**Background**
People in small flats want their hard floors kept clean between proper cleanings, but won't pay for a mapping robot. We want a mini robot vacuum and mop: a small round machine that sweeps, sucks and wipes in one pass. It will sell online as a first robot or a gift. We mould small household goods and assemble them by hand.

**Goals**
- Run for 1 hour on a charge, at 3.7 V and 3 W.
- Travel at 0.15 to 0.3 m/s, and free itself from walls and chair legs.
- Pick up hair, 0.5 mm sand and crumbs of up to 5 mm.
- Reach at least 15 mm past its body into room corners.
- Hold at least 250 ml of dirt, up to 50 g, and empty without tools.
- Wipe a strip at least 100 mm wide with a washable cloth, and follow steps of 1 mm between tiles.
- Start with one press, but never because it lies upside down.

**Constraints**
- Body at most 250 mm across and 70 mm high; soft sweeping parts may reach further. Mass under 550 g.
- Any door or lid, when wide open, takes 20 N at its free edge.
- Charges through USB-C, from plugs with bodies of up to 12.35 x 6.5 mm, and draws no more than 0.5 A at 5 V.
- The battery must have passed the UN 38.3 transport tests.
- Used indoors on one level, on dry or damp hard floors with grit and hair.
- 200,000 a year, at a factory cost of about 8 US dollars.
- Our moulds may have at most three side slides. Assembly uses hand tools and electric screwdrivers, with no glue that has to cure.

## Design

Heights are from the floor.

## What the floor and the price ask

The robot will weigh about 430 g, or 4.2 N. A damp cloth pressed down with 0.5 N drags with about 0.25 N. Sand of 0.5 mm falls at about 3.9 m/s, so the air in the mouth must be faster. At 8 dollars, every motor and sensor has to earn its place.

## Getting away from a wall without sensors

**1. One motor drives and steers.** Two separately driven wheels would need a second motor and gearbox, a moving bumper and switches. Instead, both drive wheels sit in a carrier that swivels freely, 78 mm ahead of the centre. An upright shaft drives their axle through mitre gears. If the body is blocked, the shaft's torque swings the carrier until the wheels find a free direction. No wire crosses the swivel. The price decides this; the path is random.

**2. Straight running rests on friction.** The carrier feels the same torque as the axle. The cloth's drag asks for 0.25 N x 12 mm = 3 mN m. I estimate that the tyres and two thrust arcs hold the carrier up to 0.9 N x 12 mm = 11 mN m. The motor's rated 1 mN m gives 1 x 49 x 0.3 = 15 mN m at an assumed efficiency of 30 %, less about a third for the brushes. At stall it gives three times as much, so the carrier should turn before the motor stalls. With the centre of mass near the middle, the front carries 4.2 x 55/133 = 1.7 N, and grips with about 1 N at a friction of 0.6.

**3. Reduction 49 to 1.** A worm with an 18-tooth wheel and two spur stages (16:28, 18:28) bring 8,400 rpm down to 171 rpm. On 24 mm tyres that is 0.22 m/s. Acetal runs on nylon in the worm and spur meshes. The mitre gears are the weakest: a stalled motor gives 3.2 x 49 x 0.3 = 47 mN m, or 10.7 N at their mean radius of 4.4 mm. That is about 22 MPa at the tooth root, against acetal's strength of about 60.

## Sweeping from the same motor

**4. Two belts.** The gearbox's middle shaft turns at 267 rpm. A pulley on it and one on an idling gear of equal size turn opposite ways, and square rubber belts halve the speed to 133 rpm at the brushes. Each needs about 4 mN m. Belts slip when a brush jams; gears would need a clutch. The brushes are 88 mm across and reach 21 mm past the skirt, diagonally ahead.

## Air, dirt and 60 mm of height

**5. The bin lies over the blower and drops down beside it.** The blower ends at 26.8 mm and the bin's main floor is at 29. A flat bin there holds about 230 ml outside its filter, too little. Two sumps, down to 8.6 mm, add 60 ml. A baffle turns the incoming air out over them.

**6. A narrow mouth.** The slot is 55 x 5.5 mm. An estimated 1.4 L/s gives 1,400/313 = 4.5 m/s at its widest section. The flat 300-size motor gives 1 mN m at 11,000 rpm, or 1.15 W, to a 50 mm impeller. A soft lip behind the mouth stops grit that gets past. The mouth's front edge ends level with the base's underside, at 6 mm: a rim 2.8 mm above the floor, as at the sides and rear, would push larger hard crumbs ahead. This slows the air at the floor from about 4.1 to 2.6 m/s.

**7. An upright filter sleeve.** The felt passes 1 m/s at 200 Pa. A flat disc over the 37 mm outlet has 10.8 cm2 and would need 260 Pa, more than the fan's estimated 200. A 54 mm sleeve has about 26 cm2 live and needs about 110 Pa.

**8. A lid on hidden goosenecks.** A flush lid with round corners can't turn about its own edge. Two curved arms put the pivots ahead of it, under the top panel. A sprung tongue holds it shut, and the lid presses the bin on its foam gaskets. 20 N at 130 mm, shared by two arms of 14 x 3.6 mm, bends each at 1,300/30 = 43 MPa. ABS yields at about 40, and for a margin of 1.4 its arms would have to be 4.4 mm thick, with more room for their swing and longer cooling in the mould. So the lid is polycarbonate, which yields at about 60: a margin of 1.4 for a load at mid-edge.

## A cloth that follows the tiles

**9. A floating plate.** A fixed plate would lift the wheels at a step. This one slides on two posts, 1.4 mm up and 1.5 mm down. Two springs of 0.21 N and its own weight press the 110 x 46 mm cloth down. Hook tape lets the cloth peel off for washing.

## Power and wiring

**10. One 18650 cell.** 3.7 V x 1.2 Ah / 3 W = 1.5 h. A 14500 cell of 750 mAh would give 0.9 h. It is bought with its leads, fuse and thermistor, and lies under a screwed hatch.

**11. One small board on the base.** It carries the USB-C socket, a 0.3 A charger, the button switch, a tilt switch and two motor transistors. It stops both motors after 0.5 s over 0.9 A in the blower or 0.65 A in the drive. Leads of 26 AWG lie in forks clear of the belts and plug in from the rear. None runs to the upper shell.

**12. A rim above the button.** The rim's rounded top is at 59.9 mm and the button at 59.4. Even at the top of its 0.4 mm play, it stays 0.1 mm below the rim. On a soft or uneven surface the robot's 4.2 N could still press the switch, which takes 3.5 N. So the tilt switch closes when the robot lies upside down, and the controller then ignores the button.

## Making 200,000 a year

- **Housings, lid, bin and blower cases:** injection-moulded ABS, but polycarbonate for the lid. At 40 s a shot, one cavity makes a year's parts in 2,200 hours. Walls are mostly 1 to 1.5 mm; with 1 mm more, base, shell and lid would gain about 165 g and break the mass limit. The lid uses all three slides allowed: two at the goosenecks, one at the latch.
- **Gears, pulleys, hubs, carrier, gearbox:** moulded acetal or nylon, with the gears' gates kept off their thrust faces.
- **Impeller:** nylon, open on top so that the tool needs no slide.
- **Bin cover:** polypropylene, for its snap straps.
- **Brush hubs:** polypropylene, moulded round the fused knots of 18 tufts each.
- **Scraper lip, filter cap:** moulded TPE. **Tyres:** pressed rubber, stretched over a rib on the hub.
- **Shafts:** stainless wire, headed with steps of 2, 3 and 4 mm, so that pressed parts stop at a shoulder.
- **Filter, cloth, gaskets, cell pad:** die cut. The cloth is bought in with its loop tape sewn on, and the filter with its ends welded. **Mop springs:** coiled from stainless wire.
- **Bought:** motors, cell, belts, tufts, switches, plugs, pins, tape and screws. The blower motor's screws have nylon patches, as liquid thread lock can crack ABS.

## Assembly, from the base up

1. Snap in the rear wheels; fix the cell's socket with hot melt; fit mouth, lip and mop plate.
2. Lay the gearbox case on the carrier's well and put in the middle gear on its shaft. Bring the carrier and upright shaft from below, and press on the output gear, which overlaps the middle gear.
3. Add the worm wheel and the motor with its worm, close the gearbox, and fit the pulley gears.
4. Fit the axle with its wheels, then the carrier's cap.
5. Fit brush pulleys, brushes and belts.
6. Screw down the blower and board, plug in the leads, and set the button on its switch.
7. Put bin, lid, hinge strip and grille into the upper shell, lower it, and drive six screws from below.
8. Add cell, hatch and cloth.

For service, the bin lifts out, each brush comes off with one screw, and the cell unplugs under its hatch.

## Check against the brief

- **Run time:** met by calculation, 1.5 h against 1 h, at 3.7 V and 3 W.
- **Speed:** met by calculation, 0.22 m/s, within 0.15 to 0.3.
- **Freeing itself:** to be tested, as it depends on friction.
- **Hair and sand:** to be tested, as the mouth's high front edge slows the air at the floor, and the flap called for below will slow it further; 4.5 m/s against 3.9 rests on the estimated flow, which must first be worked out with the flap, a dusty filter and the bin cover's leak.
- **Crumbs of 5 mm:** missed by calculation. They pass under the mouth's front edge with 6 - 5 = 1 mm to spare, and the slot passes them, but the air is too slow to lift them. The carrier's cap hangs lower, at 4.8 mm, and must be made shallower. A 5 mm crumb of bread, at 0.3 g/cm3, falls at about 6 m/s against 4.5 in the mouth: a shorter slot or a stronger blower is needed, and then a test with the slower air at the floor.
- **Corner reach:** met, 21 mm for the 15 asked.
- **Dirt:** emptying without tools is met, and 50 g adds little to the load. The bin has about 290 ml of room, but holding 250 ml is missed: only about 175 ml lie below the top of the open inlet. A light flap must shut it when the blower stops, at some cost in suction. Its hinge and weight have to be worked out, as air at 4.5 m/s lifts it with only about 12 Pa; whether the bin then fills to 250 ml, with dirt high round the filter, is to be tested.
- **Wiping:** met, 110 mm wide; 100 is the least.
- **Steps of 1 mm:** met for the plate, with 1.4 mm of lift; the climb of the cloth's front edge and the lip's bending are to be tested. From rest, the rear wheels need about 2.5 x 0.44 = 1.1 N to climb a step, but the carrier turns at 0.9 N: whether speed carries them over must be worked out, or the wheels enlarged.
- **One press, no start upside down:** met. On a flat, hard floor the button stays clear by 0.1 mm as drawn; where tolerances or a soft surface take that up, the tilt switch blocks the start.
- **Size:** met, 225 mm across and 60 mm high, under 250 and 70.
- **Mass:** to be weighed; 430 g estimated, perhaps 500 g with all ribs and bosses.
- **20 N on the open lid:** not shown. At mid-edge it bends the arms at 43 MPa against polycarbonate's 60, but in line with one arm, which may take most of it, at up to 20 x 114/30 = 76. The 1.5 mm panel behind the arms sees 34 MPa even if its whole width shares the load. Thicker arms and a ribbed panel must be worked out. The edge of the ABS top panel, which stops each arm with 1,300/11.5 = 113 N, and the screwed hinge strip, which holds each pivot against as much, are to be tested.
- **USB-C:** met, with a 13 x 7 mm opening for 12.35 x 6.5 mm plugs, and 0.31 A of 0.5.
- **UN 38.3:** to be confirmed by the cell supplier's report.
- **Damp, grit and hair:** not shown. Wear of the axles' plain bearings and hair winding round them are to be tested, and the rear pins must be ordered in stainless steel.
- **Slides and assembly:** met. The hot melt at the cell's socket only has to cool; gaskets and cell pad must be bought self-adhesive.
- **Cost:** not costed; parts, moulds and labour must be added up against the 8 dollars before release. The single drive motor, the lack of sensors for obstacles and the single-cavity moulds serve it.

Weak spots I accept: 
- It can't sense stairs. 
- Along a side wall the brushes leave a strip of about 7.5 mm. 
- The cloth's pressure varies from about 0.3 to 0.7 N over its travel. 
- The latch's pull, about 12 N, will vary with friction. 
- The bin's cover has no seal.

The model that follows doesn't have the flap over the bin's inlet, the shallower carrier cap, the faster air in the mouth or the stronger lid yet; they must be added before release.

design.py (build123d, millimetres) builds the pieces and their assembly, and ends with product, the parts list, where each made piece names the folder of its shop programs. Its other words: bodies: what moves as one, the first standing still; joins: how the copies of a body hold; joints: a tree, each at 0 in the pose drawn; after: joints that move first; holds_by: the pair that keeps a setting, or hand, or load; lifted: off the floor for this move; stops: copies that meet at the end of a range; couples: gears, screws, belts and cables; rolls: how it runs on the floor; springs: their two ends; cables: drawn only; order: each copy with the way it comes from, and how far; show: about six seconds of the product at work; comes_out: pulls right out; along: threaded on before the wire is fixed; in_place: wound, tied or threaded where it sits; limbs: a latch, tab or flap that bends as part of its piece; yearly: how many are made in a year; spec: the ratings, loads, sizes and flows of such a product; turn: leaves its place by turning; drives: what moves each axis; tools: tool points with their payload. Part 1 of 3:

FILE: design.py
"""Mini robot vacuum and mop: bump-and-go drive, two side brushes, blower, lift-out bin and cloth.

+y is forward. Housings are drawn at their heights above the floor, turning parts about their own axes.
"""

import math
from functools import cache

from build123d import *


# ---------------------------------------------------------------- mouldings and screws
WALL, THIN, DRAFT, SLIGHT = 1.5, 1.2, 1.0, 0.6
SCREW_D, SCREW_L, PILOT, CLEAR, BOSS, EAR = 2.3, 8, 1.85, 2.6, 5.0, 6.4  # inner tapping screws
CASE_SCREW_D, CASE_PILOT, CASE_CLEAR, CASE_BOSS = 2.6, 2.1, 2.9, 5.6
SHAFT, STEM, COLLAR, COLLAR_T = 2.0, 3.0, 4.0, 0.9  # the steps of the steel shafts, against which gears and wheels are pressed
GRIP, PLAY = 0.08, 0.15  # of a pressed and of a running bore
WASHER_HEAD = 7

# ---------------------------------------------------------------- upper shell
BODY_R, SKIRT_Z, TOP = 112.5, 11, 58
CEILING = TOP - WALL
RIM_R, RIM_EDGE_Z, RIM_TOP = 109.6, 58.6, 60
PANEL_R, GROOVE_R, GROOVE_Z = 97, 100.8, 57
NOTCH_Y, NOTCH_W, NOTCH_DEPTH, NOTCH_BLEND = 20.5, 7.8, 4.6, 0.5
SEAM = 0.5
LID_FRONT, LID_HALF, LID_TAIL_HALF, LID_R, LID_CORNER, LID_TAIL_CORNER = 26.5, 84.5, 81, 92.4, 12, 8
STRIP_HALF, STRIP_REAR_HALF, STRIP_FRONT, STRIP_REAR, STRIP_LINE = 39.5, 32.5, 26.8, 19.2, 24.6
SCOOP_HALF, SCOOP_R = 14.5, 6.2
BUTTON_Y, BUTTON_L, BUTTON_W, BUTTON_TOP = 44, 36.5, 23.5, 59.4  # upside down, the robot lies on its rim, clear of the button
BUTTON_PLAY = 0.4  # over its flange, so that the shell never holds the switch down
GRILLE_HALF, GRILLE_TOP, GRILLE_CORNER = 51, 41, 5
SLOT_L, SLOT_H, SLOT_PITCH, SLOT_ROWS, SLOT_COLUMNS, ROW_PITCH, FIRST_ROW = 8, 1.3, 11, 8, 9, 3.2, 15
WELL_FRONT, WELL_HALF, WELL_R, WELL_REAR, WELL_Z, WELL_FLOOR = 15.5, 77, 86, -81, 27.2, 28.3
BIN_SEATS = [(-52, -60), (52, -60), (0, 11)]
HINGE_Y, HINGE_Z, LID_SWING = 38, 54, 100
ARM_X, ARM_T, ARM_IN, ARM_OUT, SPOKE, PIVOT_D, PIVOT_L = 46, 14, 12.2, 15.8, 3.3, 4.4, 3.6  # goosenecks
STRIP_FOOT_Z, STRIP_SEAT_Z, STRIP_SCREWS = 48.5, 51.3, [(-38.5, HINGE_Y), (38.5, HINGE_Y)]
LATCH_W, LATCH_Z, LATCH_BARB, LATCH_RAMP, LATCH_BEND, WINDOW_Z = 16, 43, 0.8, 50, 4.7, 50.5
CASE_SCREWS = [(s * x, y) for x, y in ((32, 98), (103, -8), (65, -80)) for s in (-1, 1)]
CASE_JOINT_Z, TOWER_BORE = 44, 6.4
USB_W, USB_H, USB_Z, LAMP_X = 13, 7, 47.9, 10  # opening for a USB-C plug's body

# ---------------------------------------------------------------- base
FLOOR, FLAT_R, LIP_TOP, LIP_LOW = 6, 103.5, 17, 13.2
DECK = FLOOR + 1.3
GUSSETS = [-48, -34, -14, 20, 62, 80, 100, 118, 160, 176, 194, 214, 228]
DRIVE_Y, DRIVE_WELL_R, ROOF_Z = 78, 22.5, 27
WHEEL_D, WHEEL_W, HUB_D, TREADS = 24, 7.8, 18, 24
HUB_RIB, TYRE_STRETCH = 1, 0.5  # a rib round the hub lies in a groove of the tyre; both on the radius
AXLE_Z = WHEEL_D / 2
REAR_X, REAR_Y, REAR_PIN_L, ARCH_W, ARCH_R = 65, -55, 20, 10, 13.5
KEEPER_TIP, KEEPER_ROOT, KEEPER_T, KEEPER_H, KEEPER_BARB = 7.3, 20, 1.3, 4, 0.8  # sprung arms beside the ends of a rear wheel's pin
KEEPER_BARB_Z = AXLE_Z - SHAFT / 2 - 0.45
MOUTH_Y, MOUTH_W, MOUTH_L, MOUTH_CORNER, MOUTH_Z, MOUTH_EAR_Z = 1, 55, 5.5, 2, 2.8, 14
MOUTH_SCREWS = [(-18, 10), (18, 10)]
SCRAPER_Y, SCRAPER_W, SCRAPER_T, BAR_Z = -6.5, 64, 1.2, 14
BAR_SCREWS = [(-26, -12.5), (26, -12.5)]
CELL_X, CELL_Y, CELL_D, CELL_L, CELL_PAD = 84.5, -2, 18.4, 67, (10, 45)  # 18650 cell with its tabs and sleeve
BAY_W, BAY_L, BAY_ROOF, HATCH_T, HATCH_SEAT, HATCH_RAILS, TAB_W = 19.8, 72, 27, 1.3, 9.5, 16, 14
CELL_ROOM, CELL_RIB_Z = 68, 19  # between the end ribs, which stop short so that the cell tips out
NOOK_X, NOOK_Y, NOOK_W, CELL_SOCKET_Z = 67.5, 26, 16, 20  # room for the cell's plug under the hatch
CELL_FRONT = CELL_Y + CELL_L / 2 - 0.6
HATCH_SCREW = (CELL_X, CELL_Y - BAY_L / 2 - 5)
CLIPS = [(40, 26), (20, 20), (-27, 25)]  # wire forks: cell, blower, drive
WIRE_D, CLIP_Z = 1.2, 16

# ---------------------------------------------------------------- mop, from the floor under its middle
MOP_Y, CLOTH_W, CLOTH_L, CLOTH_T, PLATE_T = -64, 110, 46, 1.5, 1.1
PATCH, PATCH_T, PATCHES = (100, 10), 1, [(0, -14), (0, 14)]
MOP_POSTS, MOP_POST_D, MOP_DROP = [(-47.5, 0), (47.5, 0)], 5, 1.5
MOP_LIFT = FLOOR - CLOTH_T - 2 * PATCH_T - PLATE_T
SPRING_D, SPRING_WIRE, SPRING_COILS, SPRING_FREE, SPRING_SEAT, GUIDE_TOP = 6.4, 0.4, 14, 14.3, 15, 21
PLATE_TOP = CLOTH_T + PLATE_T
SPRING_FOOT = PLATE_TOP + 1  # on the pad under each post

# ---------------------------------------------------------------- side brushes
BRUSH_X, BRUSH_Y, BRUSH_R, TUFTS, TUFT_W, BRUSH_PHASE = 61, 66, 44, 18, 14.8, 5  # the left brush mirrors the right one
BRUSH_HUB_D, BRUSH_HUB_Z, BRUSH_RECESS, RECESS_Z = 28, 2, 36, 14
TUFT_D, TUFT_Z, TUFT_DEPTH, KNOT_D = 2.4, 4.5, 2.9, 3.1  # each tuft is fused to a knot at its root
TUFT_SET, TUFT_DROOP = 11, 7.6  # slope of the roots, and of the bristles as the floor bends them up by 1.7 mm
SPINDLE_D, SPINDLE_FLATS, SPINDLE_END = 7, 5, 6.2
BELT_Z, BELT, SMALL_PULLEY, LARGE_PULLEY, TOWER_TOP = 44.8, 1.2, 7.7, 16.7, 42.4

# ---------------------------------------------------------------- gearbox and carrier, from the swivel axis
MODULE, PRESSURE, BACKLASH = 0.5, 20, 0.1
LONG_TOOTH = 1.15  # addendum of the spur gears, in modules: with all their bearings' play taken up, the contact ratio stays over 1.4
Z_WHEEL, Z_FIRST, Z_MIDDLE, Z_SECOND, Z_OUTPUT, Z_PULLEY, Z_MITRE = 18, 16, 28, 18, 28, 22, 20
RATIO = Z_WHEEL * Z_MIDDLE / Z_FIRST * Z_OUTPUT / Z_SECOND
WORM_D, WORM_L, LEAD = 6, 9.4, math.pi * MODULE
BOX_WALL, BOX_SPLIT, BOX_ROOF, GEAR_STEP, GEAR_TOP, GEAR_ROOM = 1.4, 34, 37.9, 32, 35.8, 8.3
BOX_FLOOR, BOX_TOP = ROOF_Z + BOX_WALL, BOX_ROOF + BOX_WALL
THRUST_PAD_D, THRUST_PAD_TOP = 4, BOX_FLOOR + 0.5  # worm wheel and middle gear stand on pads, so that their gates clear the floor
GEAR_FOOT, GEAR_HEAD = THRUST_PAD_TOP + 0.1, BOX_ROOF - 0.2
OUTPUT_FOOT, OUTPUT_HEAD = BOX_FLOOR + 0.3, BOX_ROOF - 0.5  # the upright shaft's shoulder leaves the swivel 0.4 of end float
OUTPUT_SPAN, PULLEY_SPAN = MODULE * (Z_SECOND + Z_OUTPUT) / 2, MODULE * Z_PULLEY
TRAIN_ANGLE = 270 - math.degrees(math.asin(PULLEY_SPAN / 2 / OUTPUT_SPAN))
MIDDLE_AT = Vector(OUTPUT_SPAN, 0).rotate(Axis.Z, TRAIN_ANGLE)
WHEEL_AT = Vector(OUTPUT_SPAN + MODULE * (Z_FIRST + Z_MIDDLE) / 2, 0).rotate(Axis.Z, TRAIN_ANGLE)
IDLER_AT = MIDDLE_AT + Vector(PULLEY_SPAN, 0)
MOTOR_AT = Vector(WHEEL_AT.X - 7, WHEEL_AT.Y - (MODULE * Z_WHEEL + WORM_D) / 2 - 0.05, BOX_SPLIT)
MOTOR_D, MOTOR_FLATS, MOTOR_L, MOTOR_NOSE, MOTOR_TAIL, MOTOR_SHAFT, WORM_START = 20, 15, 25, 6, 10, 9.5, 2  # 130-size motor
BOX_SCREWS, MOTOR_SCREW = [(0, 13.4), (-18.6, -8), (18.6, -8)], (MOTOR_AT.X - 15, MOTOR_AT.Y - 15.2)
BOX_PEGS, PEG_D = [(-10.9, 6), (7, -22.4)], 2
PULLEY_FOOT, PULLEY_TEETH, PULLEY_TOP, POST_D = BOX_TOP + 0.2, 3.2, 46.8, 4.9
MITRE_TOE, MITRE_HEEL, MITRE_BACK = 3.3, 5.5, 7.9
CARRIER_R, CARRIER_HALF, CARRIER_TOP, JOURNAL_D, THRUST_R = 15.5, 9.2, 21.5, 6, 14.5
CAP_SCREWS, AXLE_SHOULDER, NAVE = [(0, -12), (0, 12)], CARRIER_HALF + 0.3, WHEEL_W / 2 + 0.4
WHEEL_X = AXLE_SHOULDER + NAVE
UPRIGHT_TOP, MIDDLE_FOOT, AXLE_L, WHEEL_PIN_L = BOX_TOP + 0.3, ROOF_Z + 0.2, 35, 12

# ---------------------------------------------------------------- blower, from the impeller's axis
FAN_Y, IMPELLER_D, BLADES, INLET_D, GUARD_SPOKES = -45, 50, 9, 36, 7
FAN_MOTOR_D, FAN_MOTOR_L, FAN_MOTOR_Z, FAN_NOSE, FAN_SHAFT = 24.4, 9, 17, 6.2, 6.8  # flat 300-size motor
FAN_MOTOR_HOLES, FAN_MOTOR_THREAD = [(-8, 0), (8, 0)], 1.7
VOLUTE_AT, VOLUTE_R, DUCT_END_R = (3.2, 1.5), 31, 108
FAN_FLOOR, FAN_SPLIT, FAN_TOP, FAN_WALL = 14.5, 21, 26.8, 1.1
FAN_SCREWS, FAN_PEGS = [(-29, 18), (33.5, 21), (-22.5, -24), (39.4, -32)], [(-32.5, 0), (37.6, -12)]

# ---------------------------------------------------------------- bin
BIN_WALL, BIN_GAP, BIN_REAR, BIN_TOP, BIN_FLOOR, SUMP_Z, CHIMNEY_TOP, BAFFLE_W = 1.0, 0.6, -78.9, 54.3, 29, 8.6, 42, 68
SUMP = [(35, 12.5, 4), (72, 12.5, 6), (72, -36.5, 4), (42.5, -36.5, 4), (42.5, -24, 6), (35, -15, 6)]
CAGE_D, CAGE_BARS, CAGE_FOOT, FILTER_T, FRAME_H = 50, 12, 2, 2, 3  # polyester filter felt that passes 1 m/s at 200 Pa
FILTER_Z, FRAME_Z = BIN_FLOOR + BIN_WALL, BIN_TOP - BIN_WALL - 0.1
GASKET_T, GASKET_W = 3, 3  # semi-closed-cell EPDM foam, 5 kPa at the fitted squeeze of 27 %
STRAP_Y, STRAP_W, BEAD_W, BEAD_Z, BEAD = -14, 18, 10, 46.6, 0.55  # the cover's straps snap over beads on the bin
BIN_HALF, COVER_TOP = WELL_HALF - BIN_GAP, BIN_TOP + BIN_WALL
GRIPS, GRIP_DEPTH = [(-38, -22), (38, -22)], 9

# ---------------------------------------------------------------- board, from the switch, parts side up
BOARD_Z, BOARD_T, BOARD_HALF, BOARD_WING, BOARD_REAR, BOARD_FRONT = 51.1, 1.6, 17, 22.5, -14, 62
BOARD_HOLES, BOARD_HOLE_D, BOARD_POST_D = [(-19, -9.5), (19, -9.5), (12.5, 57.5)], 2.7, 7
SOCKETS, SOCKET_PITCH, SOCKET_H, SOCKET_T = [(-11, -8.2, 3), (0, -8.2, 2), (10, -8.2, 2)], 2, 6, 4.5  # JST PH, place and ways: cell, blower, drive
SWITCH_W, SWITCH_LEGS, SWITCH_H, PRESS = 6, (6.5, 4.5), 4.3, 0.3  # 6 x 6 tactile switch
USB_Y = 59  # USB-C socket
TILT_AT, TILT_D, TILT_L, TILT_PINS = (-8, 50), 5.2, 12, [(-1.27, 0), (1.27, 0)]  # ball tilt switch, hanging under the board
BOARD_SCREWS = [(-x, BUTTON_Y + y) for x, y in BOARD_HOLES]

CUT = Mode.SUBTRACT


# ================================================================ sketches and features
def polar(r, angle):
    return r * math.cos(math.radians(angle)), r * math.sin(math.radians(angle))


def skirt_r(z):
    """The skirt's outer radius at a height."""
    return BODY_R - (BODY_R - RIM_R) * (z - SKIRT_Z) / (RIM_EDGE_Z - SKIRT_Z)


def discs(d, places=((0, 0),)):
    with BuildSketch() as sketch:
        with Locations(*[tuple(p)[:2] for p in places]):
            Circle(d / 2)
    return sketch.sketch


def ring(outer, inner, at=(0, 0)):
    with BuildSketch() as sketch:
        with Locations(at):
            Circle(outer / 2)
            Circle(inner / 2, mode=CUT)
    return sketch.sketch


def oblong(w, h, r=0.0, *places):
    with BuildSketch() as sketch:
        with Locations(*(places or [(0, 0)])):
            RectangleRounded(w, h, r) if r else Rectangle(w, h)
    return sketch.sketch


def stadium(length, width, at=(0, 0)):
    with BuildSketch() as sketch:
        with Locations(at):
            SlotOverall(length, width)
    return sketch.sketch


def link(a, b, width):
    """A round-ended strip from a to b."""
    a, b = Vector(*tuple(a)[:2]), Vector(*tuple(b)[:2])
    with BuildSketch() as sketch:
        SlotCenterPoint((a + b) / 2, b, width)
    return sketch.sketch


def outline(corners):
    """A polygon; a third number rounds its corner."""
    turn = sum(a[0] * b[1] - a[1] * b[0] for a, b in zip(corners, [*corners[1:], corners[0]]))
    with BuildSketch() as sketch:
        Polygon(*[c[:2] for c in (corners if turn > 0 else corners[::-1])], align=None)
        for corner in corners:
            if len(corner) > 2:
                fillet(sketch.vertices().sort_by_distance((*corner[:2], 0))[0], corner[2])
    return sketch.sketch


def grown(shape, by):
    with BuildSketch() as sketch:
        add(shape)
        if by:
            offset(amount=by)
    return sketch.sketch


def border(shape, outer, inner):
    with BuildSketch() as sketch:
        add(grown(shape, outer))
        add(grown(shape, inner), mode=CUT)
    return sketch.sketch


def rise(shape, z0, z1, draft=DRAFT, mode=Mode.ADD):
    """Extrudes a sketch from z0 up or down to z1, narrowing by the draft."""
    faces = [f if f.normal_at().Z > 0 else -f for f in shape.faces()]
    prism = extrude(faces, abs(z1 - z0), taper=draft, mode=Mode.PRIVATE)
    prism = Pos(0, 0, z0) * (prism if z1 > z0 else prism.mirror(Plane.XY))
    if BuildPart._get_context() and mode != Mode.PRIVATE:
        add(prism, mode=mode)
    return prism


def turned(corners, at=(0, 0), mode=Mode.ADD):
    """Revolves a profile of (radius, height) about an upright axis."""
    at = (*tuple(at)[:2], 0)
    return revolve(Pos(at) * (Plane.XZ * outline(corners)), Axis(at, (0, 0, 1)), mode=mode)


def across(shape, x0, x1, mode=Mode.ADD):
    """Extrudes a sketch of (y, z) from x0 to x1."""
    return extrude(Plane.YZ.offset(x0) * shape, x1 - x0, dir=(1, 0, 0), mode=mode)


def along(shape, y0, y1, mode=Mode.ADD):
    """Extrudes a sketch of (x, z) from y0 to y1."""
    return extrude(Plane.XZ.offset(-y0) * shape, y1 - y0, dir=(0, 1, 0), mode=mode)


def bore(d, places, z0, z1):
    rise(discs(d, places), z0, z1, 0, CUT)


def pilots(places, mouth, floor, d=PILOT):
    """Cored holes for tapping screws, with a lead-in."""
    rise(discs(d + 0.08, places), mouth, floor, SLIGHT, CUT)
    rise(discs(d + 0.7, places), mouth, mouth + math.copysign(0.4, floor - mouth), 40, CUT)


def bosses(places, root, tip, floor, d=BOSS, pilot=PILOT):
    rise(discs(d + 2 * abs(tip - root) * math.tan(math.radians(SLIGHT)), places), root, tip, SLIGHT)
    pilots(places, tip, floor, pilot)


def tooth_flank(teeth, backlash, addendum=1.0):
    """(radius, half angle) of an involute tooth at its root, pitch circle and tip."""
    pitch = MODULE * teeth / 2
    base = pitch * math.cos(math.radians(PRESSURE))

    def half(r):
        involute = lambda a: math.tan(a) - a
        at = math.acos(min(base / r, 1))
        return math.degrees((LEAD / 2 - backlash / 2) / 2 / pitch + involute(math.radians(PRESSURE)) - involute(at))

    high = addendum * MODULE
    start = max(base, pitch - high)
    return [(r, half(r)) for r in (pitch - high - MODULE / 4, start, pitch, pitch + high)]


def toothed(teeth, flank):
    """A wheel's outline from one flank; the first tooth points along +x."""
    root, start, pitch, tip = flank
    with BuildSketch() as sketch:
        with BuildLine():
            for k in range(teeth):
                at = lambda point, side, k=k: polar(point[0], 360 * k / teeth + side * point[1])
                for side in (-1, 1):
                    Line(at(root, side), at(start, side))
                    ThreePointArc(at(start, side), at(pitch, side), at(tip, side))
                Line(at(tip, -1), at(tip, 1))
                Line(at(root, 1), at(root, -1, k + 1))
        make_face()
    return sketch.sketch


@cache
def spur(teeth):
    return toothed(teeth, tooth_flank(teeth, BACKLASH, LONG_TOOTH))


def meshed(phase, teeth, mate, direction):
    """The turn that puts a mate, standing in that direction, into mesh."""
    return direction + 180 + 180 / mate - (phase - direction) * teeth / mate


@cache
def lid_outline():
    tail_y = -math.sqrt(LID_R**2 - LID_TAIL_HALF**2)
    with BuildSketch() as sketch:
        with BuildLine():
            Polyline((LID_TAIL_HALF, tail_y), (LID_HALF, LID_FRONT), (-LID_HALF, LID_FRONT), (-LID_TAIL_HALF, tail_y))
            ThreePointArc((-LID_TAIL_HALF, tail_y), (0, -LID_R), (LID_TAIL_HALF, tail_y))
        make_face()
        fillet(sketch.vertices().group_by(Axis.Y)[-1], LID_CORNER)
        fillet(sketch.vertices().group_by(Axis.Y)[0], LID_TAIL_CORNER)
    return sketch.sketch


def strip_outline(more=0.0, front=STRIP_FRONT):
    slant = (STRIP_HALF - STRIP_REAR_HALF) / (STRIP_FRONT - STRIP_REAR)
    side = lambda y: STRIP_HALF + (y - STRIP_FRONT) * slant + more * math.hypot(1, slant)
    rear = STRIP_REAR - more
    return outline([(side(rear), rear, 1 + more), (side(front), front, 0.4), (-side(front), front, 0.4), (-side(rear), rear, 1 + more)])


@cache
def well_outline(rear=WELL_REAR):
    with BuildSketch() as sketch:
        Circle(WELL_R)
        with Locations((0, (WELL_FRONT + rear) / 2)):
            Rectangle(2 * WELL_HALF, WELL_FRONT - rear, mode=Mode.INTERSECT)
        fillet(sketch.vertices(), 8)
    return sketch.sketch


def grille_outline(more=0.0, bottom=SKIRT_Z):
    half = lambda z: GRILLE_HALF + more - (z - SKIRT_Z) * math.tan(math.radians(1.5))
    top, corner = GRILLE_TOP + more, GRILLE_CORNER + more
    return outline([(half(bottom), bottom), (half(top), top, corner), (-half(top), top, corner), (-half(bottom), bottom)])


def skirt_band(outer, inner, z0, z1):
    """A cone that follows the skirt, between two depths under its face."""
    return turned([(skirt_r(z0) - inner, z0), (skirt_r(z0) - outer, z0), (skirt_r(z1) - outer, z1), (skirt_r(z1) - inner, z1)], mode=Mode.PRIVATE)


def notch_slab(more=0.0):
    return rise(oblong(2 * BODY_R + 10, NOTCH_W + 2 * more, 0, (0, NOTCH_Y)), RIM_TOP + 1, SKIRT_Z - 1, SLIGHT, Mode.PRIVATE)


def scoop(more=0.0):
    """The finger recess, a whole spheroid centred just above the top panel."""
    with BuildPart() as part:
        with BuildSketch(Plane.XY.offset(TOP + 0.3)):
            with Locations((0, -LID_R)):
                Ellipse(SCOOP_HALF + more, SCOOP_R + more)
            split(bisect_by=Plane.XZ.offset(LID_R))
        revolve(axis=Axis((0, -LID_R, TOP + 0.3), (1, 0, 0)))
    return part.part.rotate(Axis((0, -LID_R, TOP + 0.3), (1, 0, 0)), 90)


def hinge_window(side):
    return oblong(ARM_T + PIVOT_L + 1.4, 15, 0, (side * (ARM_X + (ARM_T - PIVOT_L) / 2), WELL_FRONT + 6.5))


def latch_notch():
    return rise(oblong(LATCH_W + 3, 4, 0, (0, WELL_REAR)), WELL_Z - 1, LATCH_Z, mode=Mode.PRIVATE)


def latch_recess(more=0.0):
    """Leans back over the catch, so that the barb swings clear; with more, the wall behind it."""
    catch = WELL_REAR + (CEILING - LATCH_Z) * math.tan(math.radians(DRAFT))
    low, front = (LATCH_Z, WELL_REAR - 0.3) if more else (LATCH_Z + 0.6, WELL_REAR + 2)
    side = outline([(catch - more, low), (WELL_REAR - 1.3 - more, CEILING), (front, CEILING), (front, low)])
    wedge = rise(oblong(LATCH_W + 3 + 2 * more, 12, 0, (0, WELL_REAR)), CEILING, LATCH_Z - 1, mode=Mode.PRIVATE)
    return across(side, -LATCH_W, LATCH_W, Mode.PRIVATE) & wedge


def strap_notch(side, more=0.0):
    """A niche in the well's wall for a strap of the bin's cover, or with more its outside."""
    return rise(oblong(4 + 2 * more, STRAP_W + 2.4 + 2 * more, 0, (side * (WELL_HALF + 0.3), STRAP_Y)), CEILING, BEAD_Z - 4 - more, mode=Mode.PRIVATE)


def inside_shell():
    """Trims what hangs under the rim to the middle of its walls."""
    low = GROOVE_Z - 0.6
    return turned([(0, SKIRT_Z), (BODY_R - 0.7, SKIRT_Z), (RIM_R - 0.7, RIM_EDGE_Z - 0.6), (GROOVE_R + 1, RIM_TOP - 0.8), (GROOVE_R + 0.7, low), (0, low)], mode=Mode.PRIVATE)


def well_openings():
    """In the well's floor: for the bin's sumps and its two gaskets."""
    with BuildSketch() as sketch:
        add(sumps(BIN_GAP + 0.1))
        add(mouth_outline(GASKET_W + 0.5))
        add(discs(INLET_D + 2 + 2 * GASKET_W, [(0, FAN_Y)]))
    return sketch.sketch


def bay_relief():
    """Where the cell's bay stands in for the well's floor."""
    return rise(oblong(BAY_W + 8, BAY_L + 4, 0, (CELL_X, CELL_Y)), WELL_Z - 1, WELL_FLOOR + 0.3, 0, Mode.PRIVATE)


def socket_openings():
    with BuildSketch() as sketch:
        add(oblong(USB_W, USB_H, 2.5, (0, USB_Z)))
        add(discs(2, [(LAMP_X, USB_Z + 0.9)]))
    return sketch.sketch


# ================================================================ the outside
def make_upper_shell():
    """Top panel, rim, front band and skirt in one moulding, with the bin's well and its floor."""
    under = GROOVE_Z - WALL
    with BuildPart() as part:
        turned([(0, CEILING), (PANEL_R - WALL, CEILING), (PANEL_R - 0.6, under), (GROOVE_R + 0.6, under), (GROOVE_R + 1.8, RIM_TOP - 1.8),
                (RIM_R - WALL + 0.1, RIM_EDGE_Z - 1.3, 0.6), (BODY_R - WALL, SKIRT_Z), (BODY_R, SKIRT_Z), (RIM_R, RIM_EDGE_Z, 1.2),
                (GROOVE_R + 0.2, RIM_TOP, 0.6), (GROOVE_R, GROOVE_Z), (PANEL_R + 0.1, GROOVE_Z), (PANEL_R, TOP, 0.5), (0, TOP)])
        # notches at the ends of the front band
        back = NOTCH_DEPTH + WALL
        backing = turned([(GROOVE_R, under), (skirt_r(under) - back, under), (BODY_R - back, SKIRT_Z), (BODY_R - 0.7, SKIRT_Z), (RIM_R - 0.7, RIM_EDGE_Z - 0.6),
                          (GROOVE_R + 1, RIM_TOP - 0.8), (GROOVE_R + 0.7, GROOVE_Z - 0.5), (GROOVE_R, GROOVE_Z - 0.5)], mode=Mode.PRIVATE)
        add(backing & notch_slab(WALL))
        channel = turned([(GROOVE_R - 1, GROOVE_Z), (skirt_r(GROOVE_Z) - NOTCH_DEPTH, GROOVE_Z, 0.6), (skirt_r(0) - NOTCH_DEPTH, 0), (BODY_R + 3, 0),
                          (BODY_R + 3, RIM_TOP + 0.5), (GROOVE_R - 1, RIM_TOP + 0.5)], mode=Mode.PRIVATE)
        add(channel & notch_slab(), mode=CUT)
        flanks = part.faces().filter_by(GeomType.PLANE).filter_by(lambda f: abs(f.normal_at().Y) > 0.99 and abs(abs(f.center().Y - NOTCH_Y) - NOTCH_W / 2) < 0.6)
        outside = lambda p: p.Z > GROOVE_Z + 0.5 or math.hypot(p.X, p.Y) > skirt_r(p.Z) - 0.1
        fillet([e for e in flanks.edges() if outside(e @ 0.5)], NOTCH_BLEND)
        # the lid's rebate, the finger recess and the well
        rise(grown(lid_outline(), SEAM + WALL), CEILING + 0.2, CEILING - WALL, 0)
        add(scoop(WALL) & rise(discs(2 * BODY_R), SKIRT_Z, GROOVE_Z - 0.3, 0, Mode.PRIVATE))
        rise(grown(well_outline(), WELL_FLOOR - WELL_Z), CEILING, WELL_Z)
        add([latch_recess(THIN), strap_notch(-1, 1.1), strap_notch(1, 1.1)])
        rise(grown(lid_outline(), SEAM), CEILING, RIM_TOP, 0, CUT)
        add(scoop(), mode=CUT)
        rise(well_outline(), CEILING, WELL_FLOOR, mode=CUT)
        rise(well_openings(), WELL_Z, WELL_FLOOR, 0, CUT)
        add(bay_relief(), mode=CUT)
        rise(oblong(10, THIN, 0, *BIN_SEATS), WELL_FLOOR, BIN_FLOOR - 0.1, 0)
        add([latch_notch(), latch_recess(), strap_notch(-1), strap_notch(1)], mode=CUT)  # the latch's catch, and ways for the bin's straps
        # windows for the hinge strip and the goosenecks, ribs beside the lid's stops, and pads over the pivots
        rise(strip_outline(0.25, LID_FRONT + SEAM), CEILING, CEILING - 2, 0, CUT)
        for side in (-1, 1):
            rise(hinge_window(side), CEILING, WINDOW_Z, mode=CUT)
            rise(oblong(1.1, 32, 0, (side * (ARM_X + ARM_T + 1.5), WELL_FRONT + 16.5)), CEILING, WINDOW_Z + 1, SLIGHT)
            rise(oblong(PIVOT_L - 0.4, 4.4, 0, (side * (ARM_X - PIVOT_L / 2 - 0.1), HINGE_Y)), CEILING, HINGE_Z + PIVOT_D / 2 + 0.1, 0)
        rise(stadium(BUTTON_L + 0.6, BUTTON_W + 0.6, (0, BUTTON_Y)), CEILING, TOP, 0, CUT)
        # the grille's opening, and two fingers that stand behind its flange
        along(grille_outline(bottom=SKIRT_Z - 1), -BODY_R - 1, -WELL_R - 8, CUT)
        wall_r, finger_r = skirt_r(GRILLE_TOP + 3) - 0.7, skirt_r(GRILLE_TOP + 2.5) - WALL - 1.4
        for angle in (-105, -75):
            finger = Rot(0, 0, angle) * oblong(3, THIN, 0, (finger_r - 1.4, 0))
            web = Rot(0, 0, angle) * oblong(wall_r - finger_r + 1, THIN - 0.1, 0, ((wall_r + finger_r - 1) / 2 - 0.2, 0))
            add(rise(finger, RIM_TOP - 1, GRILLE_TOP - 1.5, SLIGHT, Mode.PRIVATE) & inside_shell())
            add(rise(web, RIM_TOP - 1.3, GRILLE_TOP + 2.8, SLIGHT, Mode.PRIVATE) & inside_shell())
        # socket and lamp openings
        along(socket_openings(), RIM_R - 3, BODY_R, CUT)
        # screw bosses
        for at in CASE_SCREWS:
            add(rise(discs(CASE_BOSS + 0.3, [at]), RIM_TOP, CASE_JOINT_Z, SLIGHT, Mode.PRIVATE) & inside_shell())
        pilots(CASE_SCREWS, CASE_JOINT_Z, RIM_TOP - 2, CASE_PILOT)
        bosses(STRIP_SCREWS, CEILING, STRIP_SEAT_Z, CEILING + 0.5)
        # tubes that hold the brush spindles down while a brush is changed
        rise(discs(SPINDLE_D + 0.2, BRUSHES), CEILING, PULLEY_TOP + 0.5, SLIGHT)
        rise(discs(SPINDLE_D - 1.9, BRUSHES), PULLEY_TOP + 0.5, CEILING, SLIGHT, CUT)
    return part.part


STOP_ANGLE = math.degrees(math.atan2(CEILING - HINGE_Z, LID_FRONT + SEAM - HINGE_Y)) + LID_SWING


def gooseneck():
    far, hub, top = 2 * ARM_OUT, PIVOT_D / 2 + 0.08, TOP - 1 - HINGE_Z
    spoke = outline([(0, 0), polar(far, STOP_ANGLE), (SPOKE - 0.5, -far), (SPOKE, 0)])
    with BuildSketch() as sketch:
        add(ring(2 * ARM_OUT, 2 * ARM_IN))
        add(outline([(0, 0), (0, top), (-far, top), (-far, -far), polar(far, STOP_ANGLE + 1)]), mode=Mode.INTERSECT)
        add(spoke & discs(2 * ARM_OUT))
        add(outline([(-ARM_IN - 1, -0.5), (-ARM_IN - 1, top), (-ARM_OUT - 0.1, top), (-ARM_OUT, -0.5)]))
        Circle(hub)
    return Pos(HINGE_Y, HINGE_Z) * sketch.sketch


def make_lid():
    with BuildSketch() as panel:
        add(lid_outline())
        add(strip_outline(SEAM, LID_FRONT + 2), mode=CUT)
        fillet(panel.vertices().group_by(Axis.Y)[-1].sort_by_distance((0, 0, 0))[:2], 2)
    with BuildPart() as part:
        rise(panel.sketch, TOP, TOP - 0.5, 0)
        rise(panel.sketch, TOP - 0.5, CEILING, 35)  # the edge is backed off to swing clear
        rise(border(well_outline(BIN_REAR), -3, -4), CEILING, COVER_TOP, 0)  # rib that holds the bin down
        # goosenecks with their pivots
        for side in (-1, 1):
            x = side * (ARM_X + ARM_T / 2)
            wedge = rise(oblong(ARM_T, 40, 0, (x, HINGE_Y)), TOP, HINGE_Z - ARM_OUT - 1, SLIGHT, Mode.PRIVATE)
            add(across(gooseneck(), x - ARM_T, x + ARM_T, Mode.PRIVATE) & wedge)
            across(discs(PIVOT_D, [(HINGE_Y, HINGE_Z)]), *sorted((x, side * (ARM_X - PIVOT_L))))
            rib = outline([(HINGE_Y - ARM_OUT + 1.2, CEILING + 0.2), (WELL_FRONT, CEILING + 0.2), (WELL_FRONT, CEILING - 0.2), (HINGE_Y - ARM_OUT + 0.3, HINGE_Z - 0.5)])
            for rib_x in (x - 5, x, x + 5):
                across(rib, rib_x - THIN / 2, rib_x + THIN / 2)
        # latch tongue; its ramp lets go at a pull of about 12 N, of which the gaskets take 1.5
        face = WELL_REAR + 0.35
        catch = WELL_REAR + (CEILING - LATCH_Z) * math.tan(math.radians(DRAFT))
        ramp = lambda y: (y, LATCH_Z - 0.03 + (y - catch) / math.tan(math.radians(LATCH_RAMP)))
        tongue = outline([(face, CEILING), (face + 1.4, CEILING), (face + 1.15, LATCH_Z - 2.8), (face + 0.25, LATCH_Z - 2.8), (catch - LATCH_BARB, LATCH_Z - 1),
                          ramp(catch - LATCH_BARB), ramp(face + 0.05)])
        wedge = rise(oblong(LATCH_W, 10, 0, (0, face)), CEILING, LATCH_Z - 3, mode=Mode.PRIVATE)
        add(across(tongue, -LATCH_W, LATCH_W, Mode.PRIVATE) & wedge)
    return part.part


def make_hinge_strip():
    """Shows in the lid's front edge; underneath, its two cradles carry the lid's pivots."""
    foot_top, cradle_x = STRIP_SEAT_Z, ARM_X - PIVOT_L / 2 - 0.1
    with BuildPart() as part:
        rise(strip_outline(0.1, STRIP_FRONT + 0.1), STRIP_FOOT_Z, TOP, SLIGHT)
        for side in (-1, 1):
            foot = [(29, STRIP_FRONT - 1), (STRIP_HALF - 2, STRIP_FRONT - 1), (ARM_X - 0.2, HINGE_Y - 5), (ARM_X - 0.2, HINGE_Y + 6, 1.5), (34, HINGE_Y + 6, 2)]
            rise(outline([(side * c[0], *c[1:]) for c in foot]), STRIP_FOOT_Z, foot_top, 0)
            rise(oblong(PIVOT_L - 0.4, PIVOT_D + 4, 0, (side * cradle_x, HINGE_Y)), foot_top, HINGE_Z + PIVOT_D / 2 + 0.1, SLIGHT)
            across(link((HINGE_Y, HINGE_Z), (HINGE_Y, TOP), PIVOT_D + 0.2), side * cradle_x - 2, side * cradle_x + 2, CUT)
        rise(strip_outline(-THIN + 0.3, STRIP_FRONT - THIN) & oblong(2 * STRIP_REAR_HALF + 4, 60), STRIP_FOOT_Z, CEILING, SLIGHT, CUT)
        rise(oblong(2 * STRIP_HALF, 0.6, 0, (0, STRIP_LINE)), TOP, TOP - 0.35, 0, CUT)
        bore(CLEAR, STRIP_SCREWS, STRIP_FOOT_Z, foot_top)
    return part.part


def make_button():
    flange_top = CEILING - BUTTON_PLAY
    flange_z = flange_top - THIN
    with BuildPart() as part:
        rise(stadium(BUTTON_L, BUTTON_W), flange_top, BUTTON_TOP)
        fillet(part.edges().group_by(Axis.Z)[-1], 1.3)
        rise(stadium(BUTTON_L + 3, BUTTON_W + 3), flange_z, flange_top, 0)
        rise(stadium(BUTTON_L - 2 * WALL, BUTTON_W - 2 * WALL), flange_z, BUTTON_TOP - WALL, mode=CUT)
        # a loose collar round the switch keeps the button in place until the shell is on, and a cross bears on the plunger
        rise(oblong(SWITCH_W + 3, SWITCH_W + 3, 1), BUTTON_TOP - WALL, BOARD_Z + 2.2)
        rise(oblong(SWITCH_W + 0.8, SWITCH_W + 0.8), BOARD_Z + 2.2, BUTTON_TOP - WALL, mode=CUT)
        for size in ((SWITCH_W + 1.5, THIN), (THIN, SWITCH_W + 1.5)):
            rise(oblong(*size), BUTTON_TOP - WALL, BOARD_Z + SWITCH_H)
    return part.part


def grille_slots():
    with BuildSketch() as sketch:
        for row in range(SLOT_ROWS):
            with Locations((0, FIRST_ROW + row * ROW_PITCH)):
                with GridLocations(SLOT_PITCH, 0, SLOT_COLUMNS - 1 + row % 2, 1):
                    SlotOverall(SLOT_L, SLOT_H)
    return sketch.sketch


def make_grille():
    near, far, flange_z = -WELL_R, -BODY_R - 2, LIP_TOP + 0.5
    seen = lambda shape: along(shape, far, near, Mode.PRIVATE)
    with BuildPart() as part:
        add(skirt_band(-0.2, WALL - 0.2, SKIRT_Z - 1, CEILING) & seen(grille_outline(-0.2)))
        # the flange behind the skirt
        opening = grille_outline(-1.5, SKIRT_Z - 1)
        add(skirt_band(0.5, WALL + 0.5, SKIRT_Z, CEILING) & seen(grille_outline(-0.2, flange_z) - opening))
        add(skirt_band(WALL + 0.1, WALL + 0.1 + THIN, SKIRT_Z, CEILING) & seen(grille_outline(2.5, flange_z) - opening))
        along(grille_slots(), far, near, CUT)
    return part.part


def tuft_root(length):
    """A bundle of bristles along +x, from its fused knot."""
    with BuildPart() as part:
        across(discs(KNOT_D), 0, 1)
        across(discs(TUFT_D), 1, length)
    return part.part


def make_tuft():
    """A tuft along +x from its root, bent up and splayed as it lies on the floor."""
    length, root, strands = (BRUSH_R - BRUSH_HUB_D / 2 - 1) / math.cos(math.radians(TUFT_DROOP)), TUFT_D / 2 - 0.1, 6
    fan = [(0, -root)]
    for k in range(strands):
        low, high = (TUFT_W * (j / strands - 0.5) for j in (k, k + 1))
        fan += [(length - low**2 / 2 / BRUSH_R, low + 0.1), (length - high**2 / 2 / BRUSH_R, high - 0.1)]
        fan += [(length * 0.42, high * 0.52)] if k < strands - 1 else [(0, root)]
    with BuildPart() as part:
        add(tuft_root(TUFT_DEPTH + 2.5))
        add(Pos(TUFT_DEPTH + 1, 0, 0) * Rot(0, TUFT_DROOP - TUFT_SET, 0) * rise(outline(fan), -0.4, 0.4, 0, Mode.PRIVATE))
    return part.part


def tuft_places():
    """Each tuft's place on the hub: x along it, from its root."""
    return [Rot(0, 0, 360 * k / TUFTS) * Pos(BRUSH_HUB_D / 2, 0, TUFT_Z) * Rot(0, TUFT_SET, 0) * Pos(-TUFT_DEPTH, 0, 0) for k in range(TUFTS)]


# ================================================================ the base and what is screwed to it
def shifted(places, y):
    return [(p[0], p[1] + y) for p in places]


def mouth_outline(more=0.0):
    return oblong(MOUTH_W + 2 * more, MOUTH_L + 2 * more, MOUTH_CORNER + more, (0, MOUTH_Y))


def bay_outline(more=0.0):
    """The cell's bay, with the nook for its plug."""
    left, right, rear, front = CELL_X - BAY_W / 2 - more, CELL_X + BAY_W / 2 + more, CELL_Y - BAY_L / 2 - more, CELL_Y + BAY_L / 2 + more
    nook_x, nook_y, r = NOOK_X - NOOK_W / 2 - more, NOOK_Y - NOOK_W / 2 - more, 2 + more
    return outline([(left, rear, r), (right, rear, r), (right, front, r), (nook_x, front, r), (nook_x, nook_y, r), (left, nook_y, 2.5 - more)])


def plug_outline(ways, more=0.0):
    """The body of a JST PH socket."""
    return oblong(1.9 + ways * SOCKET_PITCH + 2 * more, SOCKET_T + 2 * more)


def keeper_window(x):
    """The slot through which a rear wheel's pin goes in, and the windows under its keepers."""
    with BuildSketch() as sketch:
        add(oblong(REAR_PIN_L + 0.4, SHAFT + 0.6, 0, (x, REAR_Y)))
        add(oblong(KEEPER_ROOT - KEEPER_TIP + 0.4, KEEPER_T + 0.7, 0, *[(x + s * (KEEPER_ROOT + KEEPER_TIP - 0.4) / 2, REAR_Y + 1.3 + KEEPER_T / 2) for s in (-1, 1)]))
    return sketch.sketch


def wheel_arch(x, more=0.0):
    """The room over a rear wheel, or with more its outside."""
    r = ARCH_R + more
    with BuildSketch() as side:
        with BuildLine():
            Polyline((REAR_Y + r, AXLE_Z), (REAR_Y + r + 0.2, FLOOR - 1), (REAR_Y - r - 0.2, FLOOR - 1), (REAR_Y - r, AXLE_Z))
            ThreePointArc((REAR_Y - r, AXLE_Z), (REAR_Y, AXLE_Z + r), (REAR_Y + r, AXLE_Z))
        make_face()
    wedge = rise(oblong(ARCH_W + 2 * more, 4 * r, 0, (x, REAR_Y)), FLOOR + 0.5 if more else FLOOR - 1, AXLE_Z + r + 1, SLIGHT, Mode.PRIVATE)
    return across(side.sketch, x - ARCH_W, x + ARCH_W, Mode.PRIVATE) & wedge


def pin_seat(x):
    """The slots in an arch's walls, in which the wheel's pin bears."""
    reach = ARCH_W / 2 + WALL + 0.2
    return across(link((REAR_Y, AXLE_Z), (REAR_Y, 0), SHAFT + 0.05), x - reach, x + reach, Mode.PRIVATE)


def hatch_notch():
    return rise(oblong(TAB_W + 0.6, 2 * WALL + 0.3, 0, (CELL_X, CELL_Y + BAY_L / 2)), FLOOR, DECK + 2.3, mode=Mode.PRIVATE)


def hatch_ear(front, more=0.0):
    """The hatch's screw end, as wide as its rails, which run on to front."""
    half, rear, tip = HATCH_RAILS / 2 + more, CELL_Y - BAY_L / 2 - 2.5 - more / 3, HATCH_SCREW[1] - 4.2 - more
    side = [(half, front), (half, rear), (4.2 + 0.6 * more, tip, 3.5 + more)]
    return outline([(CELL_X + c[0], *c[1:]) for c in side] + [(CELL_X - c[0], *c[1:]) for c in side[::-1]])


def inside_base():
    """Trims what stands near the rim to the base's rounded edge."""
    r = BODY_R - WALL - 0.7
    return turned([(0, DECK - 0.5), (FLAT_R - 0.3, DECK - 0.5), (r, SKIRT_Z - 1), (r - 0.5, TOP), (0, TOP)], mode=Mode.PRIVATE)


BRUSHES = [(-BRUSH_X, BRUSH_Y), (BRUSH_X, BRUSH_Y)]
NOOK = Pos(NOOK_X, NOOK_Y) * Rot(0, 0, 90)
MOP_GUIDES = shifted(MOP_POSTS, MOP_Y)

def make_base():
    lip = lambda z: skirt_r(z) - WALL - 0.2
    centre, bush, bay_rear = [(0, DRIVE_Y)], (JOURNAL_D + PLAY) / 2, CELL_Y - BAY_L / 2
    with BuildPart() as part:
        turned([(0, FLOOR), (FLAT_R, FLOOR, 8), (BODY_R - 0.3, SKIRT_Z - 1.2), (BODY_R - 0.3, SKIRT_Z), (lip(SKIRT_Z), SKIRT_Z), (lip(LIP_TOP - 1), LIP_TOP - 1),
                (lip(LIP_TOP) - 0.5, LIP_TOP), (lip(LIP_TOP) - WALL, LIP_TOP), (lip(LIP_TOP) - WALL - 0.15, SKIRT_Z - 1, 1), (FLAT_R - 0.3, DECK, 6), (0, DECK)])
        rise(oblong(2 * GRILLE_HALF - 4, 20, 0, (0, -FLAT_R)), LIP_TOP + 1, LIP_LOW, mode=CUT)
        for angle in GUSSETS:
            wedge = rise(Rot(0, 0, angle) * oblong(20, 1.1, 0, (FLAT_R, 0)), FLOOR, LIP_TOP, SLIGHT, Mode.PRIVATE)
            rib = outline([(FLAT_R - 2, DECK - 0.3), (FLAT_R, DECK - 0.3), (lip(SKIRT_Z) - 1, SKIRT_Z - 1), (lip(SKIRT_Z) - 1.2, LIP_TOP - 1.2), (lip(LIP_TOP) - 2.2, LIP_TOP - 1.2)])
            add((Rot(0, 0, angle) * along(rib, -1, 1, Mode.PRIVATE)) & wedge)
        for side in (-1, 1):  # room for the notches
            x = side * math.sqrt((BODY_R - NOTCH_DEPTH) ** 2 - NOTCH_Y**2)
            rise(oblong(12, NOTCH_W + 2 * WALL, 0, (x + side * 2, NOTCH_Y)), LIP_TOP + 1, SKIRT_Z, mode=CUT)
            rise(oblong(12, NOTCH_W - 1, 0, (x + side * 6, NOTCH_Y)), SKIRT_Z, FLOOR, 0, CUT)
        # the carrier's well, with the gearbox's bosses on its roof
        turned([(0, DECK - 0.5), (DRIVE_WELL_R + WALL, DECK - 0.5), (DRIVE_WELL_R + WALL - 0.35, ROOF_Z, 2), (0, ROOF_Z)], centre[0])
        turned([(0, FLOOR - 1), (DRIVE_WELL_R, FLOOR - 1), (DRIVE_WELL_R - 0.35, ROOF_Z - WALL, 0.6), (0, ROOF_Z - WALL)], centre[0], CUT)
        rise(discs(JOURNAL_D + 3.4, centre), ROOF_Z - WALL, CARRIER_TOP + 0.4, SLIGHT)
        turned([(0, CARRIER_TOP), (bush + 0.6, CARRIER_TOP), (bush, CARRIER_TOP + 0.6), (bush, ROOF_Z), (0, ROOF_Z)], centre[0], CUT)
        bosses(shifted(BOX_SCREWS, DRIVE_Y), ROOF_Z, BOX_SPLIT - WALL, ROOF_Z - 0.4)
        # brush recesses and towers
        for at in BRUSHES:
            r, roof = BRUSH_RECESS / 2, RECESS_Z + WALL
            drum = turned([(0, FLOOR), (r + WALL, FLOOR), (r + WALL - 0.2, roof, 1.5), (SPINDLE_D / 2 + 1.8, roof, 0.8), (SPINDLE_D / 2 + 1.5, TOWER_TOP), (0, TOWER_TOP)], at, Mode.PRIVATE)
            add(drum & inside_base())
            rise(discs(BRUSH_RECESS, [at]), FLOOR - 1, RECESS_Z, mode=CUT)
            rise(discs(SPINDLE_D + 0.3, [at]), TOWER_TOP, RECESS_Z - 1, SLIGHT, CUT)
        # rear wheel arches; each pin bears in the arch's walls, between two stops, and is kept by the flat barbs of two sprung arms
        for x in (-REAR_X, REAR_X):
            add(wheel_arch(x, WALL))
            add([wheel_arch(x), pin_seat(x)], mode=CUT)
            rise(keeper_window(x), FLOOR, DECK, 0, CUT)
            low, near, tip, top = KEEPER_BARB_Z - 1.8, SHAFT / 2 + 0.25, SHAFT / 2 - KEEPER_BARB, KEEPER_BARB_Z + 0.4
            barb = [(near, low), (tip, KEEPER_BARB_Z), (tip, top), (near, top)]
            for s in (-1, 1):
                rise(oblong(1.1, 2.2, 0, (x + s * (REAR_PIN_L / 2 + 0.8), REAR_Y - 0.9)), DECK, AXLE_Z + 1, SLIGHT)
                rise(oblong(2, 4.4, 0, (x + s * (KEEPER_ROOT + 1.05), REAR_Y + near + KEEPER_T / 2)), DECK - 0.5, low + KEEPER_H + 0.3, SLIGHT)
                across(oblong(KEEPER_T, KEEPER_H, 0, (REAR_Y + near + KEEPER_T / 2, low + KEEPER_H / 2)), *sorted((x + s * KEEPER_TIP, x + s * (KEEPER_ROOT + 0.5))))
                across(outline([(REAR_Y + y, z) for y, z in barb]), *sorted((x + s * KEEPER_TIP, x + s * (KEEPER_TIP + 2))))
        # the mop's guides, each over the pocket of its spring
        for at in MOP_GUIDES:
            pocket, guide = SPRING_D / 2 + 0.4, MOP_POST_D / 2 + 0.1
            turned([(0, DECK), (pocket + 1.3, DECK), (pocket + 1.2, SPRING_SEAT + THIN), (guide + 1.3, SPRING_SEAT + THIN), (guide + 1.2, GUIDE_TOP), (0, GUIDE_TOP)], at)
            turned([(0, FLOOR), (pocket + 0.1, FLOOR), (pocket, SPRING_SEAT), (guide, SPRING_SEAT), (guide - 0.1, GUIDE_TOP), (0, GUIDE_TOP)], at, CUT)
        # cell bay, with end ribs, a rest for the hatch, its notch and screw seat, and the collar of the cell's socket
        rise(bay_outline(WALL), DECK - 0.3, BAY_ROOF + 1.3, SLIGHT)
        rise(hatch_ear(bay_rear - 0.5, WALL + 0.3), DECK - 0.5, HATCH_SEAT + WALL)
        rise(discs(BOSS, [HATCH_SCREW]), HATCH_SEAT + WALL, HATCH_SEAT + 8.8, SLIGHT)
        rise(bay_outline(), FLOOR, BAY_ROOF, SLIGHT, CUT)
        for s, length in ((-1, 2), (1, 3.2)):
            rise(oblong(1.1, length, 0, *[(CELL_X + x, CELL_FRONT - CELL_L / 2 + s * (CELL_ROOM + length) / 2) for x in (-5.5, 5.5)]), BAY_ROOF + 0.3, CELL_RIB_Z, SLIGHT)
        rise(oblong(2.6, 1.3, 0, (NOOK_X - NOOK_W / 2 + 0.6, NOOK_Y)), BAY_ROOF, FLOOR + HATCH_T + 0.1, SLIGHT)
        rise(hatch_ear(bay_rear + 2, 0.3), FLOOR - 0.1, HATCH_SEAT, mode=CUT)
        pilots([HATCH_SCREW], HATCH_SEAT, HATCH_SEAT + 7.6)
        add(hatch_notch(), mode=CUT)
        rise(NOOK * plug_outline(3, 1.4), BAY_ROOF, CELL_SOCKET_Z + 1, SLIGHT)
        rise(NOOK * plug_outline(3, 0.2), CELL_SOCKET_Z + 1, BAY_ROOF + WALL, SLIGHT, CUT)
        # walls round the bin's sumps, which close its well from the chassis
        for outer, inner in zip(sumps(BIN_GAP + 1.3), sumps(BIN_GAP + 0.1)):
            add(rise(outer, DECK - 0.5, WELL_Z - 0.1, SLIGHT, Mode.PRIVATE) - rise(inner, WELL_Z, FLOOR, SLIGHT, Mode.PRIVATE))
        # mouth, scraper and blower
        rise(mouth_outline(THIN + 0.35), FLOOR, DECK, 0, CUT)
        bosses(MOUTH_SCREWS, DECK, MOUTH_EAR_Z, DECK - 0.2)
        rise(oblong(SCRAPER_W + 0.6, SCRAPER_T + 0.4, 0, (0, SCRAPER_Y)), FLOOR, DECK, 0, CUT)
        bosses(BAR_SCREWS, DECK, BAR_Z, DECK - 0.2)
        bosses(shifted(FAN_SCREWS, FAN_Y), DECK, FAN_SPLIT - WALL, DECK)
        # wire forks, which narrow to grip the insulation
        rise(oblong(1.3, 5.4, 0, *CLIPS), DECK, CLIP_Z + 3.5, SLIGHT)
        rise(oblong(3, WIRE_D, 0, *CLIPS), CLIP_Z + 3.5, CLIP_Z - 2, SLIGHT, CUT)
        # posts for the board, cored from below
        rise(discs(BOARD_POST_D, BOARD_SCREWS), DECK - 0.5, BOARD_Z - BOARD_T, SLIGHT)
        rise(discs(BOARD_POST_D - 2.4, BOARD_SCREWS), FLOOR - 0.1, BOARD_Z - SCREW_L - 2.5, SLIGHT, CUT)
        pilots(BOARD_SCREWS, BOARD_Z - BOARD_T, BOARD_Z - SCREW_L - 1)
        # towers for the case screws
        for at in CASE_SCREWS:
            drum = rise(discs(TOWER_BORE + 2.2, [at]), FLOOR, CASE_JOINT_Z, SLIGHT, Mode.PRIVATE)
            add(drum & inside_base())
            rise(discs(TOWER_BORE, [at]), FLOOR - 0.5, CASE_JOINT_Z - WALL, SLIGHT, CUT)
        bore(CASE_CLEAR, CASE_SCREWS, CASE_JOINT_Z - WALL, CASE_JOINT_Z)
    return part.part


def make_cell_hatch():
    """A plate with two rails beside the cell, which run on round the screw's pocket."""
    front, rear, top = CELL_Y + BAY_L / 2, CELL_Y - BAY_L / 2, FLOOR + HATCH_T
    with BuildPart() as part:
        rise(bay_outline(-0.3), FLOOR, top, 0)
        rise(hatch_ear(front - 3), FLOOR, HATCH_SEAT)
        rise(oblong(HATCH_RAILS - 2 * THIN - 0.1, BAY_L, 0, (CELL_X, CELL_Y + THIN + 0.1)), HATCH_SEAT, top, mode=CUT)
        rise(hatch_ear(rear + 0.1, -THIN), FLOOR, HATCH_SEAT - THIN, mode=CUT)
        bore(CLEAR, [HATCH_SCREW], FLOOR, HATCH_SEAT)
        tab = [(front - 1.6, FLOOR + 0.2), (front + 0.9, FLOOR + 0.2), (front + 0.9, DECK + 0.05), (front + 3.4, DECK + 0.05), (front + 3.4, DECK + 1.1), (front + 2.4, DECK + 1.8), (front - 0.5, DECK + 1.8)]
        across(outline(tab), CELL_X - TAB_W / 2, CELL_X + TAB_W / 2)
    return part.part


def tape_channels(more=0.0):
    return oblong(PATCH[0] + 1 + 2 * more, PATCH[1] + 1 + 2 * more, 1 + more, *PATCHES)


def make_mop_plate():
    """Floats on two posts and backs the whole cloth; the tape lies in two channels, which also stiffen it."""
    roof, top = CLOTH_T + 2 * PATCH_T, GUIDE_TOP + MOP_DROP
    with BuildPart() as part:
        rise(oblong(CLOTH_W - 1, CLOTH_L - 1, 4), CLOTH_T, PLATE_TOP, 0)
        rise(tape_channels(PLATE_T), PLATE_TOP, roof + PLATE_T, 3)
        rise(oblong(11, 17, 2, *MOP_POSTS), PLATE_TOP, SPRING_FOOT, 3)
        rise(tape_channels(), CLOTH_T, roof, 3, CUT)
        rise(discs(MOP_POST_D, MOP_POSTS), SPRING_FOOT, top, SLIGHT)
        rise(discs(MOP_POST_D - 2.2, MOP_POSTS), CLOTH_T, top - SCREW_L - 2.2, SLIGHT, CUT)
        pilots(MOP_POSTS, top, top - SCREW_L - 1)
    return part.part


def make_mop_spring():
    """0.21 N as fitted. With the plate's weight the two press the cloth on the floor with 0.5 N, and with 0.3 to 0.7 N over its travel."""
    return pad(ring(SPRING_D, SPRING_D - 2 * SPRING_WIRE), SPRING_SEAT - SPRING_FOOT)


def make_mouth():
    with BuildPart() as part:
        rise(mouth_outline(THIN + 0.25), MOUTH_EAR_Z, MOUTH_Z, SLIGHT)
        rise(mouth_outline(THIN + 0.25), MOUTH_EAR_Z, FAN_TOP, SLIGHT)
        for x, y in MOUTH_SCREWS:
            rise(link((x, y), (x, MOUTH_Y + MOUTH_L / 2), EAR), MOUTH_EAR_Z, MOUTH_EAR_Z + WALL, 0)
        rise(mouth_outline(0.12), MOUTH_Z, FAN_TOP, SLIGHT, CUT)
        # the front edge is level with the base's underside, so that crumbs pass under it
        rise(oblong(MOUTH_W + 10, 10, 0, (0, MOUTH_Y + MOUTH_L / 2 - MOUTH_CORNER + 5)), FLOOR, MOUTH_Z - 1, 0, CUT)
        bore(CLEAR, MOUTH_SCREWS, MOUTH_EAR_Z, MOUTH_EAR_Z + WALL)
    return part.part


def make_scraper():
    """A soft blade just clear of the floor, hanging from a flat head."""
    with BuildPart() as part:
        rise(oblong(SCRAPER_W + 1.5, 4.4, 0.5, (0, SCRAPER_Y)), DECK, DECK + WALL, 0)
        rise(oblong(SCRAPER_W, SCRAPER_T, 0, (0, SCRAPER_Y)), DECK, 0.4, 1.5)
    return part.part


def make_scraper_bar():
    foot = BAR_Z
    with BuildPart() as part:
        rise(oblong(SCRAPER_W - 4, 5, 1, (0, SCRAPER_Y - 0.4)), foot, foot + WALL, 0)
        for x, y in BAR_SCREWS:
            rise(link((x, y), (x, SCRAPER_Y - 1.2), EAR), foot, foot + WALL, 0)
        rise(oblong(SCRAPER_W - 4.4, WALL, 0, (0, SCRAPER_Y)), foot, DECK + WALL - 0.2)  # squeezes the scraper's head
        bore(CLEAR, BAR_SCREWS, foot, foot + WALL)
    return part.part


# ================================================================ gearbox
def gear_room(more=0.0):
    with BuildSketch() as sketch:
        add(grown(outline([(0, 0), tuple(MIDDLE_AT)[:2], tuple(IDLER_AT)[:2]]), GEAR_ROOM + more))
    return sketch.sketch


def worm_room(more=0.0):
    left, right, rear = MOTOR_AT.X + BOX_WALL, WHEEL_AT.X + 7, MOTOR_AT.Y - 4.4
    front = MIDDLE_AT.Y - 2
    return oblong(right - left + 2 * more, front - rear + 2 * more, 1 + more, ((left + right) / 2, (front + rear) / 2))


def motor_section(more=0.0):
    with BuildSketch() as sketch:
        Circle(MOTOR_D / 2 + more)
        Rectangle(2 * MOTOR_D, MOTOR_FLATS + 2 * more, mode=Mode.INTERSECT)
    return sketch.sketch


def motor_room(way, more=0.0):
    """Half the motor's cradle, above or below the split."""
    x, length = MOTOR_AT.X - MOTOR_L / 2, MOTOR_L + 0.3 + 2 * more
    wedge = rise(oblong(length, 2 * MOTOR_D, 0, (x, MOTOR_AT.Y)), BOX_SPLIT, BOX_SPLIT + way * 10, SLIGHT, Mode.PRIVATE)
    return across(Pos(MOTOR_AT.Y, BOX_SPLIT) * motor_section(0.05 + more), x - length, x + length, Mode.PRIVATE) & wedge
